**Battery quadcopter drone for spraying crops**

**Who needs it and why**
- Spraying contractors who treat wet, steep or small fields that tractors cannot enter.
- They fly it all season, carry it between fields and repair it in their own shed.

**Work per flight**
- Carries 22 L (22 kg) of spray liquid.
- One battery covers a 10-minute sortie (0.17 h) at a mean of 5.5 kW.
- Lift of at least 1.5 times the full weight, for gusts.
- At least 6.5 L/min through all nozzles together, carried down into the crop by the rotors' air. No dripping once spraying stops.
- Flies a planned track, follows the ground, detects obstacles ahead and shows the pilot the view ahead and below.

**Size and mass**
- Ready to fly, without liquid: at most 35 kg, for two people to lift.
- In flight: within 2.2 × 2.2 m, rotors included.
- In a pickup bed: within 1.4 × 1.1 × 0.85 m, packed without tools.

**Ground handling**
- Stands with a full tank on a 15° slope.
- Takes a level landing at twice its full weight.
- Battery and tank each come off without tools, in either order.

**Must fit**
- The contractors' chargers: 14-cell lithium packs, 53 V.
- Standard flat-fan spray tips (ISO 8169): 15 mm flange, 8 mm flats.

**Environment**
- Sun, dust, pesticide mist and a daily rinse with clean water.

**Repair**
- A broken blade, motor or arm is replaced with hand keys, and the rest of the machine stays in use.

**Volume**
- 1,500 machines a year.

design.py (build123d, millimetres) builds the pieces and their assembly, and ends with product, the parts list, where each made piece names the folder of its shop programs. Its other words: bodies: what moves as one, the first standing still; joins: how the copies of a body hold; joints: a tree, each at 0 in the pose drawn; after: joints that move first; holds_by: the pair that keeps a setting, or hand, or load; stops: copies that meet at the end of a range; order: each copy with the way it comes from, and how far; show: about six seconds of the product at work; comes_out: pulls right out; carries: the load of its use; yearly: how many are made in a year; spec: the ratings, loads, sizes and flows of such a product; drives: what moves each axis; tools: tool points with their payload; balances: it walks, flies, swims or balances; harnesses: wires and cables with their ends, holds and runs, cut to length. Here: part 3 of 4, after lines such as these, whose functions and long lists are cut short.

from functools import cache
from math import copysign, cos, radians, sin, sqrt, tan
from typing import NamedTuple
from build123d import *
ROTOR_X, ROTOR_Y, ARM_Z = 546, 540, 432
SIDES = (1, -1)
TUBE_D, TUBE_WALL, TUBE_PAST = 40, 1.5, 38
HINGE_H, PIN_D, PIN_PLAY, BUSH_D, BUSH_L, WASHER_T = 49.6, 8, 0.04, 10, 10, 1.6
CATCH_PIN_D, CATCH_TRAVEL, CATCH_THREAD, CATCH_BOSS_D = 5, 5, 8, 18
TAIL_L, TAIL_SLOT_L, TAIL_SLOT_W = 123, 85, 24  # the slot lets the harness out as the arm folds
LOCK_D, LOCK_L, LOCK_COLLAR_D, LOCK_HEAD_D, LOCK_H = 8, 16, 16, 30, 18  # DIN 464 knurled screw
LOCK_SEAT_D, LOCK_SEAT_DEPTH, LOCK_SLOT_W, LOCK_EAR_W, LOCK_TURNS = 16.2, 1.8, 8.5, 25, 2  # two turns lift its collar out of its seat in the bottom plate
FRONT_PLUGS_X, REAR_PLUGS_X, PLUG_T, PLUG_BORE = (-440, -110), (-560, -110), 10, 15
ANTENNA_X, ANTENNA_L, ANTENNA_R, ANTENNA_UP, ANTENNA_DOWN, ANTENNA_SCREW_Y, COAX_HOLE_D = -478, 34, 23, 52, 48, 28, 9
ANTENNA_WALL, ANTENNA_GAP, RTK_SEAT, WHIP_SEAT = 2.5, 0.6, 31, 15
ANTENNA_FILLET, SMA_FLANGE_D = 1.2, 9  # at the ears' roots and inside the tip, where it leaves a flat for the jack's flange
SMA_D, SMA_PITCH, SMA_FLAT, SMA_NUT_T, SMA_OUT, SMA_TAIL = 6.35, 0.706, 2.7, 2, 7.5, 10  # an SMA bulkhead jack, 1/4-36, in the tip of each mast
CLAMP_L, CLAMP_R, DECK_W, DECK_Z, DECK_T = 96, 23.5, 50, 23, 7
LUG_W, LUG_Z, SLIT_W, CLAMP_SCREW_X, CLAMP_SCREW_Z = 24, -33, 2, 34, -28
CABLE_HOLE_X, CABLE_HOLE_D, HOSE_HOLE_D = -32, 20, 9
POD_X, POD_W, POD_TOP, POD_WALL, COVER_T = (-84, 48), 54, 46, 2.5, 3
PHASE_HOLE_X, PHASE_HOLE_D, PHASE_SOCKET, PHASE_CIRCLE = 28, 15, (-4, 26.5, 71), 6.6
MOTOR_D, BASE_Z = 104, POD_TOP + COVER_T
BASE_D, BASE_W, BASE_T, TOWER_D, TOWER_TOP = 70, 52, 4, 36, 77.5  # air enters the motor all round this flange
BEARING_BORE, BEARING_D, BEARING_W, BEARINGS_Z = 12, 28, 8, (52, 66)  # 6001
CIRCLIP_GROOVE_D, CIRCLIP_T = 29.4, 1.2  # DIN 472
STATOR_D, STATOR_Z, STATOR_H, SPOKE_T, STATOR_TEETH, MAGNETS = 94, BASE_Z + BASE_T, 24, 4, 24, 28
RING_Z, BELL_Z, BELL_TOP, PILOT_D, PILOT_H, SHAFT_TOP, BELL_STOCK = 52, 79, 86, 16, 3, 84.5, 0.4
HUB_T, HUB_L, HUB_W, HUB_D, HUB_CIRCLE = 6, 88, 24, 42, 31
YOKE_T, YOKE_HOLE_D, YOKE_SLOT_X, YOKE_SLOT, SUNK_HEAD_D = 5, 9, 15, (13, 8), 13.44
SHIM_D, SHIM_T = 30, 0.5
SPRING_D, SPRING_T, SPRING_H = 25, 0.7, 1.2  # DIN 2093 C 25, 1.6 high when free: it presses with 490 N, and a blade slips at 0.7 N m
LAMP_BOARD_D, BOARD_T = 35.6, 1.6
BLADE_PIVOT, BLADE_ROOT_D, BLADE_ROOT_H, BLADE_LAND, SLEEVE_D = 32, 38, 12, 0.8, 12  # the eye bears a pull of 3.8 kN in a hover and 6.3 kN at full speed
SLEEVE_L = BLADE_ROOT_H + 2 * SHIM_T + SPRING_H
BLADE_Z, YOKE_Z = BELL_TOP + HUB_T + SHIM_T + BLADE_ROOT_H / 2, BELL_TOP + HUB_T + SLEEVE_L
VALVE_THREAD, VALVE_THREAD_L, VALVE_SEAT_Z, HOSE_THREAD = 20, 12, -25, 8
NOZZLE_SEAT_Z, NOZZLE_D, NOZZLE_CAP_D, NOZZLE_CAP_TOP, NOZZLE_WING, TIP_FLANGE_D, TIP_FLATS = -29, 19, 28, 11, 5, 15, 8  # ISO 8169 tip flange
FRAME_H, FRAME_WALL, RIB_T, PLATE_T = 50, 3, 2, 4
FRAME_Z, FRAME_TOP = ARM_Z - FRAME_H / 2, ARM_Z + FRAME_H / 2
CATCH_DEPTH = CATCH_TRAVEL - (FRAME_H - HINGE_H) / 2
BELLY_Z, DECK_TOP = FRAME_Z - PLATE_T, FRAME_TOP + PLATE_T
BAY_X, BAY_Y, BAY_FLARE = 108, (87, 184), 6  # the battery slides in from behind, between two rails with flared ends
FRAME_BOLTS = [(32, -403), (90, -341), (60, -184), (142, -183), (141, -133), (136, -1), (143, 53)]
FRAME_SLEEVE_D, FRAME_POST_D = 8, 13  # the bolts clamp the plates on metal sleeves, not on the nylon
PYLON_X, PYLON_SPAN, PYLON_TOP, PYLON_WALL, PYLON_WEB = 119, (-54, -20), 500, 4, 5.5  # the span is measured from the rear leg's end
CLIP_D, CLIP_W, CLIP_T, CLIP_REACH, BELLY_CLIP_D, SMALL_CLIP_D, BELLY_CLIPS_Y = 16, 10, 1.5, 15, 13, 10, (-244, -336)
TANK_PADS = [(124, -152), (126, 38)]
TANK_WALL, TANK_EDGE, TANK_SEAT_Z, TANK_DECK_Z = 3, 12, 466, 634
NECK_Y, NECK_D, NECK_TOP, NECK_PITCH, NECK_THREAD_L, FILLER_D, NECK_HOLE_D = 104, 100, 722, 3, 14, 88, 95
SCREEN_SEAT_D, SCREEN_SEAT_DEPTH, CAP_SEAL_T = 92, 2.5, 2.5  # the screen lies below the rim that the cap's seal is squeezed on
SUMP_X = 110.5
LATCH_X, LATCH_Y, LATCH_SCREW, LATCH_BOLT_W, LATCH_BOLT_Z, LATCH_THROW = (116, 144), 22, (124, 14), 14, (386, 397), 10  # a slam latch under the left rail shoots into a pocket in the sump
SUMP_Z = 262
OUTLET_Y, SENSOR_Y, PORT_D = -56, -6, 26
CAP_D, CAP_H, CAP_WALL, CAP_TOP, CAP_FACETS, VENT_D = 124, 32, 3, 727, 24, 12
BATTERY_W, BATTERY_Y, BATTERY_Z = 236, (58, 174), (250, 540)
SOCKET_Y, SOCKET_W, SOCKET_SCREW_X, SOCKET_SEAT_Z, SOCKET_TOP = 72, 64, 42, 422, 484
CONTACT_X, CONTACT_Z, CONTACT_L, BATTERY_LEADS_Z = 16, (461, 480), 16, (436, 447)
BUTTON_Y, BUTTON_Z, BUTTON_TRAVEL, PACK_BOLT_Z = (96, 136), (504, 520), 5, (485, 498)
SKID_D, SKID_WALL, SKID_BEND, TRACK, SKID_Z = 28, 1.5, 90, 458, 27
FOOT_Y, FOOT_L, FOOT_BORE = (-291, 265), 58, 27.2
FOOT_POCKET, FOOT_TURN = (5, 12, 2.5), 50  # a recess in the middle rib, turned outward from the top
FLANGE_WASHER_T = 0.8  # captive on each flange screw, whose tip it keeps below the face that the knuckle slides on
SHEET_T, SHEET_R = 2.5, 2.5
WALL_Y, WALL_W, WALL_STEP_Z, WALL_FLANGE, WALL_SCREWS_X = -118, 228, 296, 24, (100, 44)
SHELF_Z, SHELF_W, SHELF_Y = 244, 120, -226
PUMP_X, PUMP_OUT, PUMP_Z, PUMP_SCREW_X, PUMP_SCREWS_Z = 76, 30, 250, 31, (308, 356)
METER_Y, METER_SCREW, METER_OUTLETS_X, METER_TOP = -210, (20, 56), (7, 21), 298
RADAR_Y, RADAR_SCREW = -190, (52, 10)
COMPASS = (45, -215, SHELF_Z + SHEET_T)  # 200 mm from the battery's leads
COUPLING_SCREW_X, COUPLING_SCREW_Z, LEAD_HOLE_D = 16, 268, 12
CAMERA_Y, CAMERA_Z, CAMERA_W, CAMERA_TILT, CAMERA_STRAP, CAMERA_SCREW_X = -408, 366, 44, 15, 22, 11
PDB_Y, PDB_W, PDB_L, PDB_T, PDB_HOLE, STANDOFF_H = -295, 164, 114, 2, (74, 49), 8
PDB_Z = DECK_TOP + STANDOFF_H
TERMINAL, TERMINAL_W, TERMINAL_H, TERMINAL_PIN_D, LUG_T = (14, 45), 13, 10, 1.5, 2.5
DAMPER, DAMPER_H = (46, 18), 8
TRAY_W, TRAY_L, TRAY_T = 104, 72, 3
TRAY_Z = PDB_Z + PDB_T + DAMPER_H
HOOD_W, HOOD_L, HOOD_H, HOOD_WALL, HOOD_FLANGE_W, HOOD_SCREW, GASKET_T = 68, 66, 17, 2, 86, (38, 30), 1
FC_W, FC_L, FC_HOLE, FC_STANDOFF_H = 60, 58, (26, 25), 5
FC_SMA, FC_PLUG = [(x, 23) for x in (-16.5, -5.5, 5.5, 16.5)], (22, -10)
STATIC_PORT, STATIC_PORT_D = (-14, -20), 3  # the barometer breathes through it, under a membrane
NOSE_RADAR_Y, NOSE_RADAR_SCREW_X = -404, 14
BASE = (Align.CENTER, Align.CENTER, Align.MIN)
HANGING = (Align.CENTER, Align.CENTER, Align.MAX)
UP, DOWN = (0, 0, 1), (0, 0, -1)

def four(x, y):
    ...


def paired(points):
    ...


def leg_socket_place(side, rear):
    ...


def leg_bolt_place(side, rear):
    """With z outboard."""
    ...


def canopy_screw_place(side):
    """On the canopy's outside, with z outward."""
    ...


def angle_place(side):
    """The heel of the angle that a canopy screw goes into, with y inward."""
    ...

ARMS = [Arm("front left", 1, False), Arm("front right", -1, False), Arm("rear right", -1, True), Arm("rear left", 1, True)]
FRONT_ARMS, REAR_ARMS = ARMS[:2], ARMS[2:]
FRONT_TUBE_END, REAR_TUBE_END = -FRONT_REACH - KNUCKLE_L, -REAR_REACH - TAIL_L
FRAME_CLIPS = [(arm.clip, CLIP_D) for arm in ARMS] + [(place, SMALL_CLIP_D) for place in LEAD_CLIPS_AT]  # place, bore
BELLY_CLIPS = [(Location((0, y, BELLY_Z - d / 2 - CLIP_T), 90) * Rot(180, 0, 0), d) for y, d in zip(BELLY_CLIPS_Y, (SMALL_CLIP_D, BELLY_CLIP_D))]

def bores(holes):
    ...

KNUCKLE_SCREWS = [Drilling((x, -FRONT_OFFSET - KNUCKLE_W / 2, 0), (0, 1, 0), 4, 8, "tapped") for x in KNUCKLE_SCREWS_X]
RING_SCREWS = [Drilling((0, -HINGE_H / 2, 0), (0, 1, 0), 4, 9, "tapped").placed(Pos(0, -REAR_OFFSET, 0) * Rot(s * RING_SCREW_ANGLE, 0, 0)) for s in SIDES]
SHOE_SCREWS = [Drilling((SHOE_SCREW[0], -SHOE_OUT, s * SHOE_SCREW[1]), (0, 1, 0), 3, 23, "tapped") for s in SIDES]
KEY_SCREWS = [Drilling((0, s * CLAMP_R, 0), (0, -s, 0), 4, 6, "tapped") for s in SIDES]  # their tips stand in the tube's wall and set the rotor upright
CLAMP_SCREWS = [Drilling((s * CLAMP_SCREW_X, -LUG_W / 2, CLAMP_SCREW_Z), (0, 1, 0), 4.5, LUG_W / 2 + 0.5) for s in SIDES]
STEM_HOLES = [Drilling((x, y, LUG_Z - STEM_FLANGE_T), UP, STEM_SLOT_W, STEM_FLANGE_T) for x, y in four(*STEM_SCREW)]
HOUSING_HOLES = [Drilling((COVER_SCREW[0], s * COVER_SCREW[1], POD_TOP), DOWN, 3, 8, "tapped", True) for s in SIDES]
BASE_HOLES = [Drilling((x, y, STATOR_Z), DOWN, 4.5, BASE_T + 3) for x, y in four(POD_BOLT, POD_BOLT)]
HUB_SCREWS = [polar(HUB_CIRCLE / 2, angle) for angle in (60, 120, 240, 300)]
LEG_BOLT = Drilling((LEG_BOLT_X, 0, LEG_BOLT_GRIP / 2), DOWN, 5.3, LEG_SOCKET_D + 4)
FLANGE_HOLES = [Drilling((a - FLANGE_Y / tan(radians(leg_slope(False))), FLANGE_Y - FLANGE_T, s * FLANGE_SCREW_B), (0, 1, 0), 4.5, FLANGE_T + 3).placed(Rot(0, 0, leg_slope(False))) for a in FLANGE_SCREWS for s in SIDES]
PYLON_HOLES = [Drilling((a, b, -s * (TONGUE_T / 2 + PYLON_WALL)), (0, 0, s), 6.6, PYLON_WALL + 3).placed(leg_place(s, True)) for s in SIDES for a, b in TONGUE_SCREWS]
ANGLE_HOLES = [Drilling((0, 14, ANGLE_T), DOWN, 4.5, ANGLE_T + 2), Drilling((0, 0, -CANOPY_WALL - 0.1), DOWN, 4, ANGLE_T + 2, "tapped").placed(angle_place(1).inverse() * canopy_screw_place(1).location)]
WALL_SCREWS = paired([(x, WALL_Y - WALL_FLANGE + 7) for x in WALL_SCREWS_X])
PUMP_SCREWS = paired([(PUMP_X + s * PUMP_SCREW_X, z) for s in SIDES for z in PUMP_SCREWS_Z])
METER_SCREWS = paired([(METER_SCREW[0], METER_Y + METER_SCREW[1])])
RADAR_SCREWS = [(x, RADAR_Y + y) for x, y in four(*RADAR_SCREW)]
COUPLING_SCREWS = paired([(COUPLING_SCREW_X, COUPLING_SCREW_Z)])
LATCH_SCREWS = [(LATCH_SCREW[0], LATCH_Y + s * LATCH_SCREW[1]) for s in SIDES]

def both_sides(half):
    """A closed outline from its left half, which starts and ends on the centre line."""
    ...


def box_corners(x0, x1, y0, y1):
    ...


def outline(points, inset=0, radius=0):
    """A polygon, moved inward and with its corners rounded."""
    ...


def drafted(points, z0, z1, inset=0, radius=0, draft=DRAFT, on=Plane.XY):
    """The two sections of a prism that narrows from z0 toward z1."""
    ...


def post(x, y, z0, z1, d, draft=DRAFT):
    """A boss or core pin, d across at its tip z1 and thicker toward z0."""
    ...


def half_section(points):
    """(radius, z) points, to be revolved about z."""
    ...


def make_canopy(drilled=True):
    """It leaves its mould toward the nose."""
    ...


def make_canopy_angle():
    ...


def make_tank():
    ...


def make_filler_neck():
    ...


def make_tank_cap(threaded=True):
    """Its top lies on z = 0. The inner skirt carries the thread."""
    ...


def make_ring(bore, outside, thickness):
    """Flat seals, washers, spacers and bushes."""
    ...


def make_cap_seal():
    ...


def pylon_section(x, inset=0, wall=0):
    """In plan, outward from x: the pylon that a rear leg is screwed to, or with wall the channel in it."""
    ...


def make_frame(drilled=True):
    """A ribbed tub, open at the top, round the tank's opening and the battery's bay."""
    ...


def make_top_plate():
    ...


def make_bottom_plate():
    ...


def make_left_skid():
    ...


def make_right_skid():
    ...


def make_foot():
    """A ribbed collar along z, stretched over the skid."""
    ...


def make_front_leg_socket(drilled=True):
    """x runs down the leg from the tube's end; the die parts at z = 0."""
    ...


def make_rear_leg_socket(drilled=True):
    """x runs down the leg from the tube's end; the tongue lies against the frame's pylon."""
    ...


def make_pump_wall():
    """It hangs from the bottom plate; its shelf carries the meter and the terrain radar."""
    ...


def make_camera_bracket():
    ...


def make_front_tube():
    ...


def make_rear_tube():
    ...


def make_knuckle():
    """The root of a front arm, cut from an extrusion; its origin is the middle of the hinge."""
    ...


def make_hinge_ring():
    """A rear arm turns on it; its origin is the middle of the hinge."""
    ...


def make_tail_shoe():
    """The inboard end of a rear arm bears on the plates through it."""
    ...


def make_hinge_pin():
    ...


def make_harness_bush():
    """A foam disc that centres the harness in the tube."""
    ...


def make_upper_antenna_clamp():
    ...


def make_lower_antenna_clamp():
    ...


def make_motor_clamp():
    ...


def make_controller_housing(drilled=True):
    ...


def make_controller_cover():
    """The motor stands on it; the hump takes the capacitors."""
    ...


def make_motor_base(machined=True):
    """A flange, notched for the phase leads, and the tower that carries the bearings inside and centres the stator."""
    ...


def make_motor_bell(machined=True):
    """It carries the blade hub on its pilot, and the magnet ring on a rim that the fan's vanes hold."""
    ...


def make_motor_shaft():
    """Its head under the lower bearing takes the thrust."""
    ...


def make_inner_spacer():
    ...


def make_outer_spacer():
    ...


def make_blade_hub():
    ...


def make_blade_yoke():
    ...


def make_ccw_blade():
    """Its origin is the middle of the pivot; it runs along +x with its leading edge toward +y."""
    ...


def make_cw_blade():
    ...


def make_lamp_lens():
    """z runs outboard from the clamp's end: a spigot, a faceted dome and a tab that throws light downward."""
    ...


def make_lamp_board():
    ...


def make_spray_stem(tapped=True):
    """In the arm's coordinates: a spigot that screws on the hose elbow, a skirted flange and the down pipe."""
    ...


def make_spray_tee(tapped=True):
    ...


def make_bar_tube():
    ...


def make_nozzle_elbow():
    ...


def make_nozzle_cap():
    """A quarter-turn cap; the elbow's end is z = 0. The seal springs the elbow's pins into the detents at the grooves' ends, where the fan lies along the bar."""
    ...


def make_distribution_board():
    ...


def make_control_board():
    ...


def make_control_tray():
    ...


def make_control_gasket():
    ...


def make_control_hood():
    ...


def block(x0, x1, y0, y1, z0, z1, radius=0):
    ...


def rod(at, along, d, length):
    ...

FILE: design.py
def make_stator():
    """Its spokes lie under the motor screws, and the winding ends in three sockets that are reached from above."""
    x, y, z = PHASE_SOCKET
    with BuildPart() as stator:
        with BuildSketch(Plane.XY.offset(STATOR_Z)):
            Circle(37.5)
            with PolarLocations(41, STATOR_TEETH):
                Rectangle(10, 4)
            with PolarLocations(STATOR_D / 2 - 0.9, STATOR_TEETH):
                Rectangle(1.2, 10)
            Circle(35, mode=Mode.SUBTRACT)
        extrude(amount=STATOR_H)
        with BuildSketch(Plane.XY.offset(STATOR_Z)):
            Circle(21)
            with PolarLocations(27.5, 4, 45):
                Rectangle(17, 11)
            Circle(TOWER_D / 2 + 0.02, mode=Mode.SUBTRACT)
        extrude(amount=SPOKE_T)
        chamfer(stator.edges().filter_by(GeomType.CIRCLE).group_by(SortBy.RADIUS)[0], 0.4)
        add(block(x - 11, x, y - 6.5, y + 7, z - 6.5, z + 6.5, 1))
        add(bores([h.placed(Pos(0, 0, SPOKE_T)) for h in BASE_HOLES]), mode=Mode.SUBTRACT)
    return stator.part


def make_winding():
    with BuildPart() as winding:
        with Locations((0, 0, STATOR_Z + STATOR_H / 2)), PolarLocations(41.5, STATOR_TEETH):
            Box(7.6, 9, STATOR_H + 5)
            Box(8, 4, STATOR_H, mode=Mode.SUBTRACT)
        revolve(half_section(box_corners(37, 39, STATOR_Z - 2, STATOR_Z - 0.5)), Axis.Z)
    return winding.part


def make_magnet_ring():
    with BuildPart() as ring:
        revolve(half_section(box_corners(MOTOR_D / 2 - 2, MOTOR_D / 2, RING_Z, BELL_Z)), Axis.Z)
        with Locations((0, 0, STATOR_Z)), PolarLocations(STATOR_D / 2 + 2, MAGNETS):
            Box(3, 8.5, STATOR_H, align=BASE)
    return ring.part


CONTROLLER_Z = DECK_Z + POD_WALL + 11  # its board's underside


def make_speed_controller():
    """A board on a potted power stage, with its capacitors at the inboard end."""
    with BuildPart() as controller:
        add(block(-80, 43, -13.5, 13.5, CONTROLLER_Z, CONTROLLER_Z + BOARD_T, 2))
        add([block(x0, x1, -13, 13, DECK_Z + POD_WALL, CONTROLLER_Z, 2) for x0, x1 in ((8, 42), (-76, -48))])
        add([block(x, x + 9, y, y + 10, CONTROLLER_Z + BOARD_T, CONTROLLER_Z + 4) for x in (-22, -10, 2) for y in (-11, 1)])
        add(rod((-72, -12.5, CONTROLLER_Z + 11), (0, 1, 0), 13, 25))
        add(block(-75, -67, -8, 8, CONTROLLER_Z, CONTROLLER_Z + 8))
    return controller.part


HOSE_X, HOSE_Z = -22, -9


def make_hose_elbow():
    with BuildPart() as elbow:
        add([rod((7, 0, HOSE_Z), (-1, 0, 0), 14, 7 - HOSE_X), rod((0, 0, HOSE_Z), DOWN, HOSE_THREAD, HOSE_Z - LUG_Z)])
        add([rod((4, 0, HOSE_Z), (-1, 0, 0), 6.5, 30), rod((0, 0, HOSE_Z), DOWN, 5, 30)], mode=Mode.SUBTRACT)
    return elbow.part


def make_check_valve():
    """Its nose plugs into the tee's inlet, so that all liquid passes through it and none drips when the pumps stand."""
    r, seat = VALVE_THREAD / 2, VALVE_SEAT_Z
    with BuildPart() as valve:
        revolve(half_section([(0, -4), (3, -4), (3, 7.5), (5.4, 7.5), (5.4, 5), (4.5, 4), (4.5, seat + VALVE_THREAD_L), (r, seat + VALVE_THREAD_L), (r, seat), (12.5, seat), (12, -32), (9, -34), (9, -39), (0, -39)]), Axis.Z)
        add(block(-13, 13, -1.5, 1.5, -39, -35))
        add(rod((-6, 0, 0), (1, 0, 0), 5, 12), mode=Mode.SUBTRACT)
    return valve.part


def make_nozzle_tip():
    with BuildPart() as tip:
        revolve(half_section([(3, -2.7), (TIP_FLANGE_D / 2, -2.7), (TIP_FLANGE_D / 2, -5), (5.6, -5), (5.6, -10), (3.5, -13), (0.7, -13), (0.7, -10), (3, -8)]), Axis.Z)
        add([block(-6, 6, -0.6, 0.6, -13, -11.5), *[block(-6, 6, side * TIP_FLATS / 2, side * 6, -13, -5) for side in SIDES]], mode=Mode.SUBTRACT)
    return tip.part


def make_mast_jack():
    """The mast's tip is z = 0; the jack comes crimped on its cable."""
    with BuildPart() as jack:
        add([rod((0, 0, SMA_OUT), DOWN, SMA_D, SMA_OUT + ANTENNA_WALL), rod((0, 0, -ANTENNA_WALL), DOWN, SMA_FLANGE_D, 2), rod((0, 0, 0), DOWN, 4, SMA_TAIL)])
        add(block(-4, 4, SMA_FLAT, 4, -ANTENNA_WALL, SMA_OUT), mode=Mode.SUBTRACT)
    return jack.part


def make_rtk_antenna():
    with BuildPart() as antenna:
        Cylinder(23 / 2, 44, align=BASE)
        fillet(antenna.edges().sort_by(Axis.Z)[-1], 2.5)
        add([rod((0, 0, 0), UP, 10, SMA_NUT_T + 0.3), rod((0, 0, 0), UP, SMA_D, SMA_OUT + 1)], mode=Mode.SUBTRACT)
    return antenna.part


def make_whip_antenna():
    with BuildPart() as antenna:
        revolve(half_section([(0, SMA_OUT + 1), (SMA_D / 2, SMA_OUT + 1), (SMA_D / 2, SMA_NUT_T), (5, SMA_NUT_T), (4.2, 20), (3.8, 110), (0, 110)]), Axis.Z)
        fillet(antenna.edges().sort_by(Axis.Z)[-1], 2)
    return antenna.part


def pack_bolt_back():
    """It stands just ahead of the rear wall of the channel in a pylon."""
    return max(y for _, y in pylon_section(PYLON_X, PYLON_WEB, PYLON_WALL)) + 0.5


def make_battery():
    """Its wide head slides on the frame's rails and over the socket, with a rib under each rail; the fluted body hangs between them."""
    half, (front, back), (bottom, top) = BATTERY_W / 2, BATTERY_Y, BATTERY_Z
    flank, recess, bolt = BAY_X - 0.5, SOCKET_Y + 10.5, pack_bolt_back()
    with BuildPart() as battery:
        extrude(Plane.XY.offset(FRAME_TOP) * outline(both_sides([(0, front), (half - 8, front), (half, front + 12), (half, back - 24), (half - 20, back), (0, back)]), radius=4), top - FRAME_TOP)
        extrude(Plane.YZ * outline([(front - 1, top - 19), (front + 22, top + 1), (front - 1, top + 1)]), half, both=True, mode=Mode.SUBTRACT)
        extrude(Plane.YZ * outline([(front, FRAME_TOP + 5), (front, FRAME_TOP), (front + 12, FRAME_TOP)]), half, both=True, mode=Mode.SUBTRACT)  # lead-in
        extrude(Plane.XY.offset(bottom) * outline(both_sides([(0, BAY_Y[0] + 0.2), (flank, BAY_Y[0] + 0.2), (flank, back - 12), (flank - 12, back), (0, back)]), radius=5), FRAME_TOP - bottom)
        for side in SIDES:
            add([block(side * 101, side * 116, 114, 148, bottom, FRAME_Z - 6, 3), block(side * 12, side * 78, 78, 93, bottom, FRAME_Z - 6, 3), block(side * 12, side * 78, 169, 184, bottom, FRAME_Z - 6, 3)], mode=Mode.SUBTRACT)  # flutes
            add([block(side * (half - 13), side * half, *BUTTON_Y, *BUTTON_Z), block(side * (half - 13), side * half, bolt - 12.2, bolt + 0.2, PACK_BOLT_Z[0] - 0.2, BUTTON_Z[0])], mode=Mode.SUBTRACT)  # the latch's pocket
        extrude(Plane.YZ * outline([(94, FRAME_Z - 7), (108, FRAME_Z - 0.4), (back - 16, FRAME_Z - 0.4), (back - 16, FRAME_Z - 9), (94, FRAME_Z - 9)]), half - 2, both=True)
        add([block(-78, 78, front, back, bottom, bottom + 8), block(-half, half, 114, 148, bottom, bottom + 8), block(-SOCKET_W / 2 - 2, SOCKET_W / 2 + 2, front, recess, FRAME_TOP, SOCKET_TOP + 2)], mode=Mode.SUBTRACT)
        add([block(s * CONTACT_X - 1.5, s * CONTACT_X + 1.5, recess - CONTACT_L, recess, *CONTACT_Z) for s in SIDES])  # contact blades
    return battery.part


def make_battery_latch(side):
    """A button in the head's side and its bolt, whose bevel lets the pack snap home."""
    half, back = BATTERY_W / 2, pack_bolt_back()
    with BuildPart() as latch:
        add([block(side * (half - 8), side * half, BUTTON_Y[0] + 0.2, BUTTON_Y[1] - 0.2, BUTTON_Z[0] + 0.2, BUTTON_Z[1] - 0.2, 1.5), block(side * (half - 8), side * half, back - 12, back, PACK_BOLT_Z[0], BUTTON_Z[0] + 1)])
        extrude(Plane.XY.offset(PACK_BOLT_Z[0]) * outline([(side * (half + x), back - y) for x, y in ((0, 12), (BUTTON_TRAVEL, 3), (BUTTON_TRAVEL, 0), (0, 0))]), PACK_BOLT_Z[1] - PACK_BOLT_Z[0])
    return latch.part


def make_battery_socket():
    """Its contacts stand above the frame and face backward."""
    with BuildPart() as socket:
        add([block(-SOCKET_W / 2, SOCKET_W / 2, -10, 10, SOCKET_SEAT_Z, SOCKET_TOP, 3), block(-SOCKET_SCREW_X - 6, SOCKET_SCREW_X + 6, -7, 7, SOCKET_SEAT_Z, SOCKET_SEAT_Z + 3, 3)])
        for side in SIDES:
            add([block(side * CONTACT_X - 1.5, side * CONTACT_X + 1.5, -7, 10, CONTACT_Z[0] - 1, CONTACT_Z[1] + 1), rod((side * SOCKET_SCREW_X, 0, SOCKET_SEAT_Z), UP, 4.5, 3)], mode=Mode.SUBTRACT)
    return socket.part


PUMP_INLET, PUMP_OUTLET, PUMP_LEAD = (0, 30, PUMP_Z + 9), (0, -25, PUMP_Z + 18), (0, -24, 370)


def make_pump():
    """Motor up, head down, and a foot toward the wall."""
    foot = PUMP_OUT
    with BuildPart() as pump:
        add([block(-24, 24, -23, 23, PUMP_Z, PUMP_Z + 26, 8), block(-27, 27, -25, 25, PUMP_Z + 26, PUMP_Z + 42, 6), rod((0, 0, PUMP_Z + 42), UP, 48, 86)])
        add([block(-PUMP_SCREW_X - 6, PUMP_SCREW_X + 6, foot - 4, foot, PUMP_SCREWS_Z[0] - 8, PUMP_SCREWS_Z[1] + 8), block(-14, 14, 15, foot, *PUMP_SCREWS_Z)])
        add([rod(PUMP_INLET, (0, -1, 0), 17, 12), rod(PUMP_OUTLET, (0, 1, 0), 14, 12), *[rod((x, y, PUMP_Z), DOWN, 7, 3) for x, y in four(15, 15)]])
        add([rod(PUMP_INLET, (0, -1, 0), 7, 30), rod(PUMP_OUTLET, (0, 1, 0), 6, 30), rod((0, 0, PUMP_Z + 3), UP, 30, 20)], mode=Mode.SUBTRACT)
        add([rod((s * PUMP_SCREW_X, foot, z), (0, -1, 0), 4.5, 4) for s in SIDES for z in PUMP_SCREWS_Z], mode=Mode.SUBTRACT)
    return pump.part


METER_INLET = (32, METER_Y - 6, PUMP_OUTLET[2])


def make_flow_meter():
    """Two channels, each with an inlet at its end and two outlets on top."""
    floor = SHELF_Z + SHEET_T
    with BuildPart() as meter:
        add([block(-29, 29, METER_Y - 14, METER_Y + 12, floor, METER_TOP - 14, 4), block(-26, 26, METER_Y, METER_Y + METER_SCREW[1] + 6, floor, floor + 3, 4)])
        for side in SIDES:
            inlet = (side * METER_INLET[0], *METER_INLET[1:])
            add([rod(inlet, (-side, 0, 0), 14, 8), *[rod((side * x, METER_Y, METER_TOP), DOWN, 13, 15) for x in METER_OUTLETS_X]])
            add([rod(inlet, (-side, 0, 0), 7, 29), *[rod((side * x, METER_Y, METER_TOP), DOWN, 6, 34) for x in METER_OUTLETS_X], block(side * 2, side * 26, METER_Y - 9, METER_Y + 5, 262, 274)], mode=Mode.SUBTRACT)
        add([rod((x, y, floor), UP, 4.5, 3) for x, y in METER_SCREWS], mode=Mode.SUBTRACT)
    return meter.part


COUPLING_OUTLET = (18, OUTLET_Y, SUMP_Z - 31)


def make_tank_coupling():
    """The cup that the tank's valve plugs into, which floats on its arm, with an outlet to each side; its tail holds the level sensor's pick-up."""
    top = SUMP_Z - 9
    with BuildPart() as coupling:
        add([rod((0, OUTLET_Y, top), DOWN, 34, 30), rod(COUPLING_OUTLET, (-1, 0, 0), 18, 2 * COUPLING_OUTLET[0]), rod((0, SENSOR_Y, top), DOWN, 24, 14)])
        add([block(-9, 9, WALL_Y, SENSOR_Y, top - 10, top), block(-22, 22, WALL_Y, WALL_Y + 8, top - 6, COUPLING_SCREW_Z + 7)])
        add([rod((0, OUTLET_Y, top), DOWN, 20.1, 26), rod(COUPLING_OUTLET, (-1, 0, 0), 7, 2 * COUPLING_OUTLET[0])], mode=Mode.SUBTRACT)
        add([post(0, OUTLET_Y, top, top - 3, 20.1, 40), *[rod((x, WALL_Y, z), (0, 1, 0), 4, 8) for x, z in COUPLING_SCREWS]], mode=Mode.SUBTRACT)
    return coupling.part


def make_tank_valve():
    """A strainer inside the tank, a weld flange at z = 0, and the plug with its seal groove."""
    with BuildPart() as valve:
        revolve(half_section([(7, -27), (8.5, -27), (10, -25), (10, -23.6), (8.4, -23.6), (8.4, -21), (10, -21), (10, -3), (18, -3), (18, 0), (PORT_D / 2 - 0.1, 0), (PORT_D / 2 - 0.1, 30), (0, 30), (0, 28), (10, 28), (10, 1), (7, -1)]), Axis.Z)
        with Locations((0, 0, 15)), PolarLocations(11, 8):
            Box(6, 4, 22, mode=Mode.SUBTRACT)
    return valve.part


def make_level_sensor():
    with BuildPart() as sensor:
        add([rod((0, 0, -3), UP, 36, 3), rod((0, 0, 0), UP, PORT_D - 0.2, 8), rod((0, 0, 0), UP, 8, 345), rod((0, 0, 12), UP, 24, 26)])
    return sensor.part


def make_filler_screen():
    r, rim = FILLER_D / 2, SCREEN_SEAT_D / 2 - 0.3
    with BuildPart() as screen:
        revolve(half_section([(rim, 0), (rim, 1.8), (r - 1.8, 1.8), (r - 8, -68), (0, -68), (0, -70), (r - 6.5, -70), (r - 0.4, 0)]), Axis.Z)
        with Locations((0, 0, -38)), PolarLocations(r - 4, 16):
            Box(14, 2, 50, mode=Mode.SUBTRACT)
    return screen.part

def make_vent():
    """An umbrella valve under its ring of holes lets air in and no liquid out."""
    with BuildPart() as vent:
        revolve(half_section([(0, 1), (8, 1), (9, 0), (VENT_D / 2, 0), (VENT_D / 2, -7), (4.8, -7), (4.8, -1), (0, -1)]), Axis.Z)
        with PolarLocations(3.3, 6):
            Hole(1.3)
    return vent.part


def make_tank_latch():
    half, (low, high) = LATCH_BOLT_W / 2 + 0.2, LATCH_BOLT_Z
    with BuildPart() as case:
        add([block(*LATCH_X, -half - 2.5, half + 2.5, low - 3, BELLY_Z, 2), block(LATCH_X[0], LATCH_SCREW[0] + 12, -LATCH_SCREW[1] - 4, LATCH_SCREW[1] + 4, BELLY_Z - 4, BELLY_Z, 3)])
        add([block(*LATCH_X, -half, half, low - 0.2, high + 0.2), *[rod((x, y - LATCH_Y, BELLY_Z), DOWN, 4.5, 4) for x, y in LATCH_SCREWS]], mode=Mode.SUBTRACT)
    return case.part


def make_tank_bolt():
    """The sump pushes it back by its bevel, and a finger by the pull at its outer end."""
    tip, pull, (low, high) = SUMP_X - 7, LATCH_X[1], LATCH_BOLT_Z
    with BuildPart() as bolt:
        extrude(Plane.XZ * outline([(tip, low), (pull, low), (pull, low - 18), (pull + 3, low - 18), (pull + 3, low + 3), (pull - 8, low + 3), (pull - 8, high), (tip + 8, high), (tip, low + 1)]), LATCH_BOLT_W / 2, both=True)
    return bolt.part


def make_compass():
    with BuildPart() as compass:
        add(block(-12, 12, -9, 9, 0, 8, 3))
    return compass.part


def make_power_terminal():
    with BuildPart() as terminal:
        Box(TERMINAL_W, TERMINAL_W, TERMINAL_H, align=BASE)
        Hole(3)
    return terminal.part


def make_terrain_radar():
    with BuildPart() as radar:
        add(block(-68, 68, -30, 30, -7, 0, 6))
        loft(drafted(box_corners(-64, 64, -27, 27), -7, -20, radius=5, draft=8), ruled=True)
        add([rod((x, y, 0), DOWN, 4, 9) for x, y in four(*RADAR_SCREW)], mode=Mode.SUBTRACT)
    return radar.part


def make_obstacle_radar():
    with BuildPart() as radar:
        add([block(-32, 32, -18, -6, 0, 38, 3), block(-22, 22, -8, 6, 0, 3, 2)])
        add([rod((s * NOSE_RADAR_SCREW_X, 0, 0), UP, 4.5, 3) for s in SIDES], mode=Mode.SUBTRACT)
    return radar.part


def make_camera():
    """One lens looks ahead and one down; it tilts about x."""
    half = CAMERA_W / 2
    with BuildPart() as camera:
        extrude(Plane.YZ * outline([(-30, 24), (22, 24), (22, -22), (10, -30), (-22, -30), (-24, 2), (-30, 6)], radius=3), half, both=True)
        add([rod((0, -20, -12), (0, -1, 0), 18, 7), rod((0, -6, -28), DOWN, 16, 4), rod((10, 20, -10), (0, 1, -0.7), 5, 44), rod((10, 52, -32.4), (0, 1, -0.7), 14, 20)])  # lenses and the video antenna
        add([rod((0, -25, -12), (0, -1, 0), 12, 3), *[rod((s * half, 0, 0), (-s, 0, 0), 4, 9) for s in SIDES]], mode=Mode.SUBTRACT)
    return camera.part


HOOD_Z, JACK_SEAL_D, JACK_SEAL_GAP = 0.85 * GASKET_T, 2, 1.55  # gasket and O-rings as squeezed
JACK_TOP, JACK_SHOULDER = [z - FC_STANDOFF_H - BOARD_T for z in (GASKET_T + HOOD_H + 7, HOOD_Z + HOOD_H - HOOD_WALL - JACK_SEAL_GAP)]


def make_jack(d):
    """A sealed socket that stands on the control board and reaches through the hood; its shoulder presses an O-ring against the roof."""
    with BuildPart() as jack:
        Box(d + 0.6, d + 0.6, 2, align=BASE)
        Cylinder(d / 2, JACK_TOP, align=BASE)
        add(rod((0, 0, JACK_SHOULDER), DOWN, d + 3.6, 1.5))
    return jack.part


def make_harness_clip(d):
    """A P-clip round x."""
    r = d / 2
    with BuildPart() as clip:
        add([rod((-CLIP_W / 2, 0, 0), (1, 0, 0), d + 2 * CLIP_T, CLIP_W), block(-CLIP_W / 2, CLIP_W / 2, -CLIP_REACH - 5, 0, -r - CLIP_T, CLIP_T - r)])
        add([rod((-CLIP_W, 0, 0), (1, 0, 0), d, 2 * CLIP_W), rod((0, -CLIP_REACH, 0), DOWN, 4.3, 12)], mode=Mode.SUBTRACT)
    return clip.part


def make_grommet(bore, seat, length):
    """Its flange stands on z = 0."""
    with BuildPart() as grommet:
        r = seat / 2
        revolve(half_section([(bore / 2, 1), (r + 1, 1), (r + 1, 0), (r + 0.2, 0), (r + 0.2, -length), (bore / 2, -length)]), Axis.Z)
    return grommet.part


def make_slot_trim():
    """A rubber channel on the edge of a rear tube's slot."""
    with BuildPart() as trim:
        for lip, over, mode in ((0.8, -1, Mode.ADD), (-0.1, 0, Mode.SUBTRACT)):
            with BuildPart(mode=mode):
                with BuildSketch(Plane.XZ), Locations((REAR_TUBE_END, 0)):
                    SlotOverall(2 * (TAIL_SLOT_L + 3 + over), TAIL_SLOT_W + 2 * (3 + over))
                    SlotOverall(2 * (TAIL_SLOT_L + over), TAIL_SLOT_W + 2 * over, mode=Mode.SUBTRACT)
                extrude(amount=-TUBE_D)
                add(rod((REAR_TUBE_END, 0, 0), (1, 0, 0), TUBE_D + 2 * lip, TAIL_L), mode=Mode.INTERSECT)
                add(rod((REAR_TUBE_END, 0, 0), (1, 0, 0), TUBE_D - 2 * (TUBE_WALL + lip), TAIL_L), mode=Mode.SUBTRACT)
    return trim.part


def make_damper():
    with BuildPart() as damper:
        add([rod((0, 0, 0), UP, 8, DAMPER_H), rod((0, 0, -6), UP, 3, DAMPER_H + 10)])
    return damper.part


# ---- Standard parts

CAP_HEADS = {3: (5.5, 2.5), 4: (7, 3)}  # ISO 4762: head, key
BUTTON_HEADS = {3: (5.7, 2), 4: (7.6, 2.5), 5: (9.5, 3), 6: (10.5, 4)}  # ISO 7380
LOCKNUTS = {3: (5.5, 2.4, 4), 4: (7, 3.2, 5), 5: (8, 4.7, 6.2), 6: (10, 5.2, 7)}  # ISO 10511: flats, hexagon, height


def make_screw(d, length, button=False):
    head, key = (BUTTON_HEADS if button else CAP_HEADS)[d]
    r, high = head / 2, 0.55 * d if button else d
    crown = [(r, 0.15 * high), (0.85 * r, 0.55 * high), (0.48 * r, high)] if button else [(r, 0.9 * high), (0.9 * r, high)]
    with BuildPart() as screw:
        revolve(half_section([(0, -length), (0.4 * d, -length), (d / 2, 0.1 * d - length), (d / 2, 0), (r, 0), *crown, (0, high)]), Axis.Z)
        with BuildSketch(Plane.XY.offset(high)):
            RegularPolygon(key / 2, 6, major_radius=False)
        extrude(amount=-0.55 * high, mode=Mode.SUBTRACT)
    return screw.part


def make_blade_screw():
    """ISO 10642 M6 x 25."""
    with BuildPart() as screw:
        revolve(half_section([(0, -25), (2.4, -25), (3, -24.4), (3, 3 - SUNK_HEAD_D / 2), (SUNK_HEAD_D / 2, 0), (0, 0)]), Axis.Z)
        with BuildSketch():
            RegularPolygon(4 / 2, 6, major_radius=False)
        extrude(amount=-2.5, mode=Mode.SUBTRACT)
    return screw.part


def make_disc_spring():
    bore, r = SLEEVE_D / 2 + 0.1, SPRING_D / 2
    with BuildPart() as spring:
        revolve(half_section([(r, 0), (r, SPRING_T), (bore, SPRING_H), (bore, SPRING_H - SPRING_T)]), Axis.Z)
    return spring.part


def make_frame_bolt():
    with BuildPart() as bolt:
        with BuildSketch():
            RegularPolygon(8 / 2, 6, major_radius=False)
        extrude(amount=3.5)
        Cylinder(5 / 2, 65, align=HANGING)
    return bolt.part


def make_tapping_screw():
    with BuildPart() as screw:
        revolve(half_section([(0, -13), (0.4, -13), (1.95, -10), (1.95, 0), (3.7, 0), (3.7, 1.8), (2.4, 3.2), (0, 3.2)]), Axis.Z)
    return screw.part


def make_locknut(d):
    flats, hexagon, high = LOCKNUTS[d]
    with BuildPart() as nut:
        with BuildSketch():
            RegularPolygon(flats / 2, 6, major_radius=False)
        extrude(amount=hexagon)
        Cylinder(0.47 * flats, high, align=BASE)
        Cylinder(d / 2, high, align=BASE, mode=Mode.SUBTRACT)
    return nut.part


def make_lock_screw():
    with BuildPart() as screw:
        add(rod((0, 0, LOCK_H), DOWN, LOCK_HEAD_D, 6))
        chamfer(screw.edges().filter_by(GeomType.CIRCLE), 0.6)
        Cylinder(LOCK_COLLAR_D / 2, LOCK_H, align=BASE)
        Cylinder(LOCK_D / 2, LOCK_L, align=HANGING)
    return screw.part


def make_thin_nut(d, flats, high):
    with BuildPart() as nut:
        with BuildSketch():
            RegularPolygon(flats / 2, 6, major_radius=False)
            Circle(d / 2, mode=Mode.SUBTRACT)
        extrude(amount=high)
    return nut.part


def make_catch_body():
    with BuildPart() as body:
        add([make_thin_nut(CATCH_PIN_D, 10, 4), rod((0, 0, 0), DOWN, CATCH_THREAD, PLATE_T)])
        Hole(CATCH_PIN_D / 2 + 0.03)
    return body.part


def make_catch_pin():
    r, tip = CATCH_PIN_D / 2, -PLATE_T - CATCH_TRAVEL
    with BuildPart() as pin:
        revolve(half_section([(0, tip), (r - 0.6, tip), (r, tip + 0.6), (r, 4), (7.5, 4), (7.5, 10), (10.5, 12), (10.5, 15), (8, 16.5), (0, 16.5)]), Axis.Z)
    return pin.part


STUD_L = 3.5


def make_standoff(high):
    with BuildPart() as standoff:
        with BuildSketch():
            RegularPolygon(5.5 / 2, 6, major_radius=False)
        extrude(amount=high)
        Cylinder(1.5, STUD_L, align=HANGING)
        add(rod((0, 0, high), DOWN, 3, min(6, high - 1)), mode=Mode.SUBTRACT)
    return standoff.part


def make_circlip():
    with BuildPart() as circlip:
        revolve(half_section(box_corners(12, CIRCLIP_GROOVE_D / 2, 0, CIRCLIP_T)), Axis.Z, 320)
    return circlip.part


def make_tank_pad():
    with BuildPart() as pad:
        Cone(8.4, 10, TANK_SEAT_Z - DECK_TOP, align=HANGING)
    return pad.part


def make_o_ring(bore, cord):
    with BuildPart() as ring:
        Torus((bore + cord) / 2, cord / 2)
    return ring.part


# ---- Assembly

OVER = Rot(180, 0, 0)
PDB_AT, TRAY_AT = Pos(0, PDB_Y, PDB_Z), Pos(0, PDB_Y, TRAY_Z)
TERMINALS_AT = [PDB_AT * Pos(x, y, PDB_T) for x, y in paired([TERMINAL])]
FC_AT = TRAY_AT * Pos(0, 0, TRAY_T + FC_STANDOFF_H)
PUMPS_AT = [Pos(side * PUMP_X, WALL_Y - SHEET_T - PUMP_OUT, 0) for side in SIDES]
CAMERA_AT = Pos(0, CAMERA_Y, CAMERA_Z) * Rot(CAMERA_TILT, 0, 0)
LAMP_AT = Plane.YZ.offset(CLAMP_L / 2).location
MASTS_AT = [Pos(ANTENNA_X, 0, ANTENNA_UP), Pos(ANTENNA_X, 0, -ANTENNA_DOWN) * OVER]
LEGS = [(side, rear) for side in SIDES for rear in (False, True)]

if __name__ == "__main__":
    cap = cache(make_screw)
    button = cache(lambda d, length: make_screw(d, length, button=True))
    nut, ring, frame_bolt = cache(make_locknut), cache(make_ring), make_frame_bolt()
    canopy_angle, foot, front_socket, rear_socket = make_canopy_angle(), make_foot(), make_front_leg_socket(), make_rear_leg_socket()
    front_tube, rear_tube, knuckle, hinge_ring, shoe, pin, plug = make_front_tube(), make_rear_tube(), make_knuckle(), make_hinge_ring(), make_tail_shoe(), make_hinge_pin(), make_harness_bush()
    upper_clamp, lower_clamp, rtk, whip = make_upper_antenna_clamp(), make_lower_antenna_clamp(), make_rtk_antenna(), make_whip_antenna()
    clamp, housing, cover, controller = make_motor_clamp(), make_controller_housing(), make_controller_cover(), make_speed_controller()
    base, bell, shaft, stator, winding, magnets, circlip = make_motor_base(), make_motor_bell(), make_motor_shaft(), make_stator(), make_winding(), make_magnet_ring(), make_circlip()
    inner_spacer, outer_spacer, hub, yoke, cw_blade, ccw_blade = make_inner_spacer(), make_outer_spacer(), make_blade_hub(), make_blade_yoke(), make_cw_blade(), make_ccw_blade()
    lens, lamp_board, hose_elbow, stem, tee, valve = make_lamp_lens(), make_lamp_board(), make_hose_elbow(), make_spray_stem(), make_spray_tee(), make_check_valve()
    bar_tube, elbow, nozzle_cap, tip, pump = make_bar_tube(), make_nozzle_elbow(), make_nozzle_cap(), make_nozzle_tip(), make_pump()
    jack_seal, lock, clip, tapping, pad, damper, sma = make_o_ring(6, JACK_SEAL_D), make_lock_screw(), make_harness_clip(CLIP_D), make_tapping_screw(), make_tank_pad(), make_damper(), make_jack(6.35)
    standoff, short_standoff, small_clip = make_standoff(STANDOFF_H), make_standoff(FC_STANDOFF_H), make_harness_clip(SMALL_CLIP_D)
    phase_grommet, lead_grommet, cable_grommet = make_grommet(12, PHASE_HOLE_D, COVER_T), make_grommet(5, HOSE_HOLE_D, POD_WALL), make_grommet(16, CABLE_HOLE_D, 10)
    blade_screw, disc_spring, catch_body, catch_pin, slot_trim = make_blade_screw(), make_disc_spring(), make_catch_body(), make_catch_pin(), make_slot_trim()
    mast_nut, mast_jack, terminal = make_thin_nut(SMA_D, 8, SMA_NUT_T), make_mast_jack(), make_power_terminal()
    assembly = Compound(children=[
        Location() * make_frame(),  # Frame-1
        Pos(0, 0, FRAME_TOP) * make_top_plate(),  # Top plate-1
        Pos(0, 0, BELLY_Z) * make_bottom_plate(),  # Bottom plate-1
        *[Pos(x, y, FRAME_Z) * ring(5.3, FRAME_SLEEVE_D, FRAME_H) for x, y in paired(FRAME_BOLTS)],  # Frame sleeve
        *[Pos(x, y, DECK_TOP) * frame_bolt for x, y in paired(FRAME_BOLTS)],  # Frame bolt
        *[Pos(x, y, BELLY_Z) * OVER * nut(5) for x, y in paired(FRAME_BOLTS)],  # Frame nut
        *[Pos(x, y, DECK_TOP) * OVER * pad for x, y in paired(TANK_PADS)],  # Tank pad
        *[arm.clip * clip for arm in ARMS],  # Harness clip
        *[place * small_clip for place, d in FRAME_CLIPS + BELLY_CLIPS if d == SMALL_CLIP_D],  # Small clip
        *[place * Pos(0, -CLIP_REACH, CLIP_T - d / 2) * tapping for place, d in FRAME_CLIPS],  # Clip screw
        BELLY_CLIPS[1][0] * make_harness_clip(BELLY_CLIP_D),  # Belly clip-1
        *[place * Pos(0, -CLIP_REACH, CLIP_T - d / 2) * button(4, 8) for place, d in BELLY_CLIPS],  # Belly screw
        Pos(0, SOCKET_Y, 0) * make_battery_socket(),  # Battery socket-1
        *[Pos(s * SOCKET_SCREW_X, SOCKET_Y, SOCKET_SEAT_Z + 3) * tapping for s in SIDES],  # Socket screw
        Location() * make_battery(),  # Battery-1
        Location() * make_battery_latch(1),  # Left battery latch-1
        Location() * make_battery_latch(-1),  # Right battery latch-1
        Location() * make_canopy(),  # Canopy-1
        *[angle_place(s) * canopy_angle for s in SIDES],  # Canopy angle
        *[angle_place(s) * ANGLE_HOLES[0].seat * button(4, 8) for s in SIDES],  # Angle screw
        *[canopy_screw_place(s).location * button(4, 8) for s in SIDES],  # Canopy screw
        Pos(0, LATCH_Y, 0) * make_tank_latch(),  # Tank latch-1
        Pos(0, LATCH_Y, 0) * make_tank_bolt(),  # Tank bolt-1
        *[Pos(x, y, BELLY_Z - 4) * OVER * cap(4, 10) for x, y in LATCH_SCREWS],  # Latch screw
        Location() * make_tank(),  # Tank-1
        Pos(0, OUTLET_Y, SUMP_Z) * make_tank_valve(),  # Tank valve-1
        Pos(0, OUTLET_Y, SUMP_Z - 22.3) * make_o_ring(16.5, 2),  # Valve seal-1
        Pos(0, SENSOR_Y, SUMP_Z) * make_level_sensor(),  # Level sensor-1
        Pos(0, NECK_Y, NECK_TOP) * make_filler_neck(),  # Filler neck-1
        Pos(0, NECK_Y, NECK_TOP - SCREEN_SEAT_DEPTH) * make_filler_screen(),  # Filler screen-1
        Pos(0, NECK_Y, CAP_TOP) * make_tank_cap(),  # Tank cap-1
        Pos(0, NECK_Y, CAP_TOP - CAP_WALL) * OVER * make_cap_seal(),  # Cap seal-1
        Pos(0, NECK_Y, CAP_TOP) * make_vent(),  # Vent-1
        Location() * make_left_skid(),  # Left skid-1
        Location() * make_right_skid(),  # Right skid-1
        *[Pos(s * TRACK / 2, y, SKID_Z) * Rot(90, 0, -s * FOOT_TURN) * foot for s in SIDES for y in FOOT_Y],  # Foot
        *[leg_socket_place(s, False) * front_socket for s in SIDES],  # Front leg socket
        *[leg_socket_place(s, True) * rear_socket for s in SIDES],  # Rear leg socket
        *[leg_bolt_place(*leg) * LEG_BOLT.seat * button(5, 40) for leg in LEGS],  # Leg bolt
        *[leg_bolt_place(*leg) * OVER * LEG_BOLT.seat * nut(5) for leg in LEGS],  # Leg nut
        *[leg_socket_place(s, False) * h.seat * ring(4.3, 9, FLANGE_WASHER_T) for s in SIDES for h in FLANGE_HOLES],  # Flange washer
        *[leg_socket_place(s, False) * h.seat * Pos(0, 0, FLANGE_WASHER_T) * cap(4, 10) for s in SIDES for h in FLANGE_HOLES],  # Flange screw
        *[h.seat * button(6, 12) for h in PYLON_HOLES],  # Pylon screw
        Location() * make_pump_wall(),  # Pump wall-1
        *[Pos(x, y, BELLY_Z - SHEET_T) * OVER * cap(4, 8) for x, y in WALL_SCREWS],  # Wall screw
        *[place * pump for place in PUMPS_AT],  # Pump
        *[Pos(x, WALL_Y - SHEET_T - 4, z) * Rot(90, 0, 0) * cap(4, 12) for x, z in PUMP_SCREWS],  # Pump screw
        *[Pos(x, WALL_Y, z) * Rot(-90, 0, 0) * nut(4) for x, z in PUMP_SCREWS],  # Pump nut
        Location() * make_flow_meter(),  # Flow meter-1
        *[Pos(x, y, SHELF_Z + SHEET_T + 3) * cap(4, 12) for x, y in METER_SCREWS],  # Meter screw
        *[Pos(x, y, SHELF_Z) * OVER * nut(4) for x, y in METER_SCREWS],  # Meter nut
        Location() * make_tank_coupling(),  # Tank coupling-1
        *[Pos(x, WALL_Y - SHEET_T, z) * Rot(90, 0, 0) * cap(4, 10) for x, z in COUPLING_SCREWS],  # Coupling screw
        Pos(0, RADAR_Y, SHELF_Z) * make_terrain_radar(),  # Terrain radar-1
        *[Pos(x, y, SHELF_Z + SHEET_T) * button(4, 10) for x, y in RADAR_SCREWS],  # Radar screw
        Pos(COMPASS) * make_compass(),  # Compass-1
        Pos(0, CAMERA_Y, 0) * make_camera_bracket(),  # Camera bracket-1
        *[Pos(s * CAMERA_SCREW_X, CAMERA_Y, BELLY_Z - SHEET_T) * OVER * cap(4, 8) for s in SIDES],  # Bracket screw
        CAMERA_AT * make_camera(),  # Camera-1
        *[Pos(s * (CAMERA_W / 2 + SHEET_T), CAMERA_Y, CAMERA_Z) * Rot(0, s * 90, 0) * cap(4, 10) for s in SIDES],  # Camera screw
        Pos(0, NOSE_RADAR_Y, DECK_TOP) * make_obstacle_radar(),  # Obstacle radar-1
        *[Pos(s * NOSE_RADAR_SCREW_X, NOSE_RADAR_Y, DECK_TOP + 3) * cap(4, 8) for s in SIDES],  # Nose screw
        *[PDB_AT * Pos(x, y, -STANDOFF_H) * standoff for x, y in four(*PDB_HOLE)],  # Standoff
        PDB_AT * make_distribution_board(),  # Distribution board-1
        *[PDB_AT * Pos(x, y, PDB_T) * button(3, 6) for x, y in four(*PDB_HOLE)],  # Board screw
        *[place * terminal for place in TERMINALS_AT],  # Power terminal
        *[place * Pos(0, 0, TERMINAL_H + LUG_T) * button(6, 10) for place in TERMINALS_AT],  # Terminal screw
        *[PDB_AT * Pos(x, y, PDB_T) * damper for x, y in four(*DAMPER)],  # Damper
        *[PDB_AT * Pos(x, y, 0) * OVER * nut(3) for x, y in four(*DAMPER)],  # Damper nut
        TRAY_AT * make_control_tray(),  # Control tray-1
        *[TRAY_AT * Pos(x, y, TRAY_T) * short_standoff for x, y in four(*FC_HOLE)],  # Short standoff
        FC_AT * make_control_board(),  # Control board-1
        *[FC_AT * Pos(x, y, BOARD_T) * button(3, 5) for x, y in four(*FC_HOLE)],  # Control screw
        *[FC_AT * Pos(x, y, BOARD_T) * sma for x, y in FC_SMA],  # Antenna jack
        FC_AT * Pos(*FC_PLUG, BOARD_T) * make_jack(8),  # Control socket-1
        *[FC_AT * Pos(x, y, BOARD_T + JACK_SHOULDER + JACK_SEAL_GAP / 2) * jack_seal for x, y in FC_SMA],  # Jack seal
        FC_AT * Pos(*FC_PLUG, BOARD_T + JACK_SHOULDER + JACK_SEAL_GAP / 2) * make_o_ring(8, JACK_SEAL_D),  # Socket seal-1
        TRAY_AT * Pos(0, 0, TRAY_T) * make_control_gasket(),  # Control gasket-1
        TRAY_AT * Pos(0, 0, TRAY_T + HOOD_Z) * make_control_hood(),  # Control hood-1
        TRAY_AT * Pos(*STATIC_PORT, TRAY_T + HOOD_Z + HOOD_H) * Cylinder(5, 0.3, align=BASE),  # Hood vent-1
        *[TRAY_AT * Pos(x, y, TRAY_T + HOOD_Z + HOOD_WALL) * button(3, 6) for x, y in four(*HOOD_SCREW)],  # Hood screw
        *[arm.at * arm.flip * front_tube for arm in FRONT_ARMS],  # Front tube
        *[arm.hinge * arm.flip * knuckle for arm in FRONT_ARMS],  # Knuckle
        *[arm.hinge * arm.flip * h.seat * button(4, 6) for arm in ARMS for h in (RING_SCREWS if arm.rear else KNUCKLE_SCREWS)],  # Tube screw
        *[arm.at * arm.flip * rear_tube for arm in REAR_ARMS],  # Rear tube
        *[arm.hinge * arm.flip * hinge_ring for arm in REAR_ARMS],  # Hinge ring
        *[arm.shoe * shoe for arm in REAR_ARMS],  # Tail shoe
        *[arm.shoe * h.seat * button(3, 20) for arm in REAR_ARMS for h in SHOE_SCREWS],  # Shoe screw
        *[arm.hinge * Pos(0, 0, z) * ring(PIN_D, BUSH_D, BUSH_L) for arm in ARMS for z in (-HINGE_H / 2, HINGE_H / 2 - BUSH_L)],  # Hinge bush
        *[arm.hinge * Pos(0, 0, DECK_TOP - ARM_Z) * pin for arm in ARMS],  # Hinge pin
        *[arm.hinge * Pos(0, 0, BELLY_Z - ARM_Z) * OVER * ring(6.4, 12, WASHER_T) for arm in ARMS],  # Hinge washer
        *[arm.hinge * Pos(0, 0, BELLY_Z - ARM_Z - WASHER_T) * OVER * nut(6) for arm in ARMS],  # Hinge nut
        *[Pos(*arm.lock_path(0), BELLY_Z + LOCK_SEAT_DEPTH) * OVER * lock for arm in ARMS],  # Lock screw
        *[arm.catch * catch_body for arm in ARMS],  # Catch body
        *[arm.catch * Pos(0, 0, CATCH_DEPTH * arm.rear) * catch_pin for arm in ARMS],  # Catch pin
        *[arm.at * arm.flip * slot_trim for arm in REAR_ARMS],  # Slot trim
        *[arm.at * Plane.YZ.offset(x - PLUG_T / 2).location * plug for arm in ARMS for x in (REAR_PLUGS_X if arm.rear else FRONT_PLUGS_X)],  # Harness bush
        *[arm.at * Rot(turn, 0, 0) * Pos(ANTENNA_X, 0, TUBE_D / 2 - 0.2) * lead_grommet for arm in REAR_ARMS for turn in (0, 180)],  # Antenna grommet
        *[arm.at * Pos(ANTENNA_X, 0, 0) * upper_clamp for arm in REAR_ARMS],  # Upper antenna clamp
        *[arm.at * Pos(ANTENNA_X, 0, 0) * OVER * lower_clamp for arm in REAR_ARMS],  # Lower antenna clamp
        *[arm.at * Pos(ANTENNA_X, s * ANTENNA_SCREW_Y, 4) * cap(3, 14) for arm in REAR_ARMS for s in SIDES],  # Antenna screw
        *[arm.at * Pos(ANTENNA_X, s * ANTENNA_SCREW_Y, -4) * OVER * nut(3) for arm in REAR_ARMS for s in SIDES],  # Antenna nut
        *[arm.at * place * mast_jack for arm in REAR_ARMS for place in MASTS_AT],  # Mast jack
        *[arm.at * place * mast_nut for arm in REAR_ARMS for place in MASTS_AT],  # Mast nut
        *[arm.at * MASTS_AT[0] * rtk for arm in REAR_ARMS],  # RTK antenna
        *[arm.at * MASTS_AT[1] * whip for arm in REAR_ARMS],  # Whip antenna
        *[arm.at * clamp for arm in ARMS],  # Motor clamp
        *[arm.at * h.seat * cap(4, 20) for arm in ARMS for h in CLAMP_SCREWS],  # Clamp screw
        *[arm.at * h.seat * button(4, 6) for arm in ARMS for h in KEY_SCREWS],  # Key screw
        *[arm.at * housing for arm in ARMS],  # Controller housing
        *[arm.at * controller for arm in ARMS],  # Speed controller
        *[arm.at * cover for arm in ARMS],  # Controller cover
        *[arm.at * Pos(*h.at[:2], BASE_Z) * button(3, 8) for arm in ARMS for h in HOUSING_HOLES],  # Cover screw
        *[arm.at * base for arm in ARMS],  # Motor base
        *[arm.at * Pos(0, 0, SPOKE_T) * h.seat * cap(4, 40) for arm in ARMS for h in BASE_HOLES],  # Motor screw
        *[arm.at * Pos(PHASE_HOLE_X, 0, BASE_Z) * phase_grommet for arm in ARMS],  # Phase grommet
        *[arm.at * Pos(CABLE_HOLE_X, 0, DECK_Z + POD_WALL) * cable_grommet for arm in ARMS],  # Cable grommet
        *[arm.at * Pos(0, 0, DECK_Z + POD_WALL) * lead_grommet for arm in ARMS],  # Lead grommet
        *[arm.at * stator for arm in ARMS],  # Stator
        *[arm.at * winding for arm in ARMS],  # Winding
        *[arm.at * Pos(0, 0, z) * ring(17.3, BEARING_D, BEARING_W) for arm in ARMS for z in BEARINGS_Z],  # Bearing outer ring
        *[arm.at * Pos(0, 0, z) * ring(BEARING_BORE, 17.1, BEARING_W) for arm in ARMS for z in BEARINGS_Z],  # Bearing inner ring
        *[arm.at * Pos(0, 0, BEARINGS_Z[0] + BEARING_W) * outer_spacer for arm in ARMS],  # Outer spacer
        *[arm.at * Pos(0, 0, BEARINGS_Z[0] + BEARING_W) * inner_spacer for arm in ARMS],  # Inner spacer
        *[arm.at * Pos(0, 0, BEARINGS_Z[1] + BEARING_W) * circlip for arm in ARMS],  # Circlip
        *[arm.rotor * shaft for arm in ARMS],  # Motor shaft
        *[arm.rotor * bell for arm in ARMS],  # Motor bell
        *[arm.rotor * magnets for arm in ARMS],  # Magnet ring
        *[arm.rotor * Pos(0, 0, BELL_TOP + PILOT_H) * button(6, 16) for arm in ARMS],  # Shaft screw
        *[arm.rotor * Pos(0, 0, BELL_TOP) * hub for arm in ARMS],  # Blade hub
        *[arm.rotor * Pos(x, y, BELL_TOP + HUB_T) * cap(3, 12) for arm in ARMS for x, y in HUB_SCREWS],  # Hub screw
        *[place * Pos(0, 0, BLADE_Z) * cw_blade for arm in ARMS if arm.spin < 0 for place in arm.pivots],  # CW blade
        *[place * Pos(0, 0, BLADE_Z) * ccw_blade for arm in ARMS if arm.spin > 0 for place in arm.pivots],  # CCW blade
        *[place * Pos(0, 0, z) * ring(SLEEVE_D + 0.1, SHIM_D, SHIM_T) for arm in ARMS for z in (BELL_TOP + HUB_T, YOKE_Z - SPRING_H - SHIM_T) for place in arm.pivots],  # Friction washer
        *[place * Pos(0, 0, YOKE_Z - SPRING_H) * disc_spring for arm in ARMS for place in arm.pivots],  # Disc spring
        *[place * Pos(0, 0, BELL_TOP + HUB_T) * ring(6.2, SLEEVE_D, SLEEVE_L) for arm in ARMS for place in arm.pivots],  # Blade sleeve
        *[arm.rotor * Pos(0, 0, YOKE_Z) * yoke for arm in ARMS],  # Blade yoke
        *[place * Pos(0, 0, YOKE_Z + YOKE_T) * blade_screw for arm in ARMS for place in arm.pivots],  # Blade screw
        *[arm.at * LAMP_AT * lens for arm in ARMS],  # Lamp lens
        *[arm.at * LAMP_AT * Pos(0, 0, -BOARD_T) * lamp_board for arm in ARMS],  # Lamp board
        *[arm.at * hose_elbow for arm in ARMS],  # Hose elbow
        *[arm.at * stem for arm in ARMS],  # Spray stem
        *[arm.at * h.seat * cap(3, 12) for arm in ARMS for h in STEM_HOLES],  # Stem screw
        *[arm.bar * tee for arm in ARMS],  # Spray tee
        *[arm.bar * valve for arm in ARMS],  # Check valve
        *[place * bar_tube for arm in ARMS for place in arm.nozzles],  # Bar tube
        *[place * elbow for arm in ARMS for place in arm.nozzles],  # Nozzle elbow
        *[place * Pos(0, 0, NOZZLE_SEAT_Z - 2.7) * ring(8, 16.2, 3.2) for arm in ARMS for place in arm.nozzles],  # Nozzle seal
        *[place * Pos(0, 0, NOZZLE_SEAT_Z) * tip for arm in ARMS for place in arm.nozzles],  # Nozzle tip
        *[place * Pos(0, 0, NOZZLE_SEAT_Z) * nozzle_cap for arm in ARMS for place in arm.nozzles],  # Nozzle cap
    ])

# ---- Parts list


def made(name, material, finish, **more):
    return {name: {"folder": name.lower().replace(" ", "_"), "material": material, "finish": finish, **more}}


def unit(name, sold_as, material, finish, grams, **more):
    return {name: {"bought": sold_as, "material": material, "finish": finish, "grams": grams, **more}}


def thread(male, d, pitch, start, along, length):
    return {"male": male, "d": d, "pitch": pitch, "from": list(start), "to": list(Vector(start) + Vector(along) * length)}


ALUMINIUM, DIE_CAST, NYLON, STAINLESS = "aluminium 6061-T6", "aluminium A380", "PA6-GF30", "stainless steel 303"
DARK_METAL, TUBE_GREY, DARK, BLUE, WHITE = "#2e2f31 paint", "#3e3f42 paint", "#2e2f31 plastic", "#2b9ce8 plastic", "#f0f0f0 plastic"
ANODISED, GREY_ANODISED = "#2e2f31 black anodised", "#3e3f42 black anodised"
MOTOR_SET = "brushless outrunner motor kit 9424 (resin-sealed stator with three bullet sockets, and magnet ring), 105 KV, 54 V, 60 A, 100 A peak"
PACK = "lithium-ion battery pack 14S, 53 V 22 Ah, 220 A steady and 400 A for 30 s, with protection (BMS), thermistor, fuse, switch, pre-charge and two sprung side latches, IP65"
PLUNGER, SLAM_LATCH = "stainless mini index plunger M8 for 4 mm sheet, pin 5, travel 5", "sprung slam latch with finger pull, 10 mm throw, 1 kN"
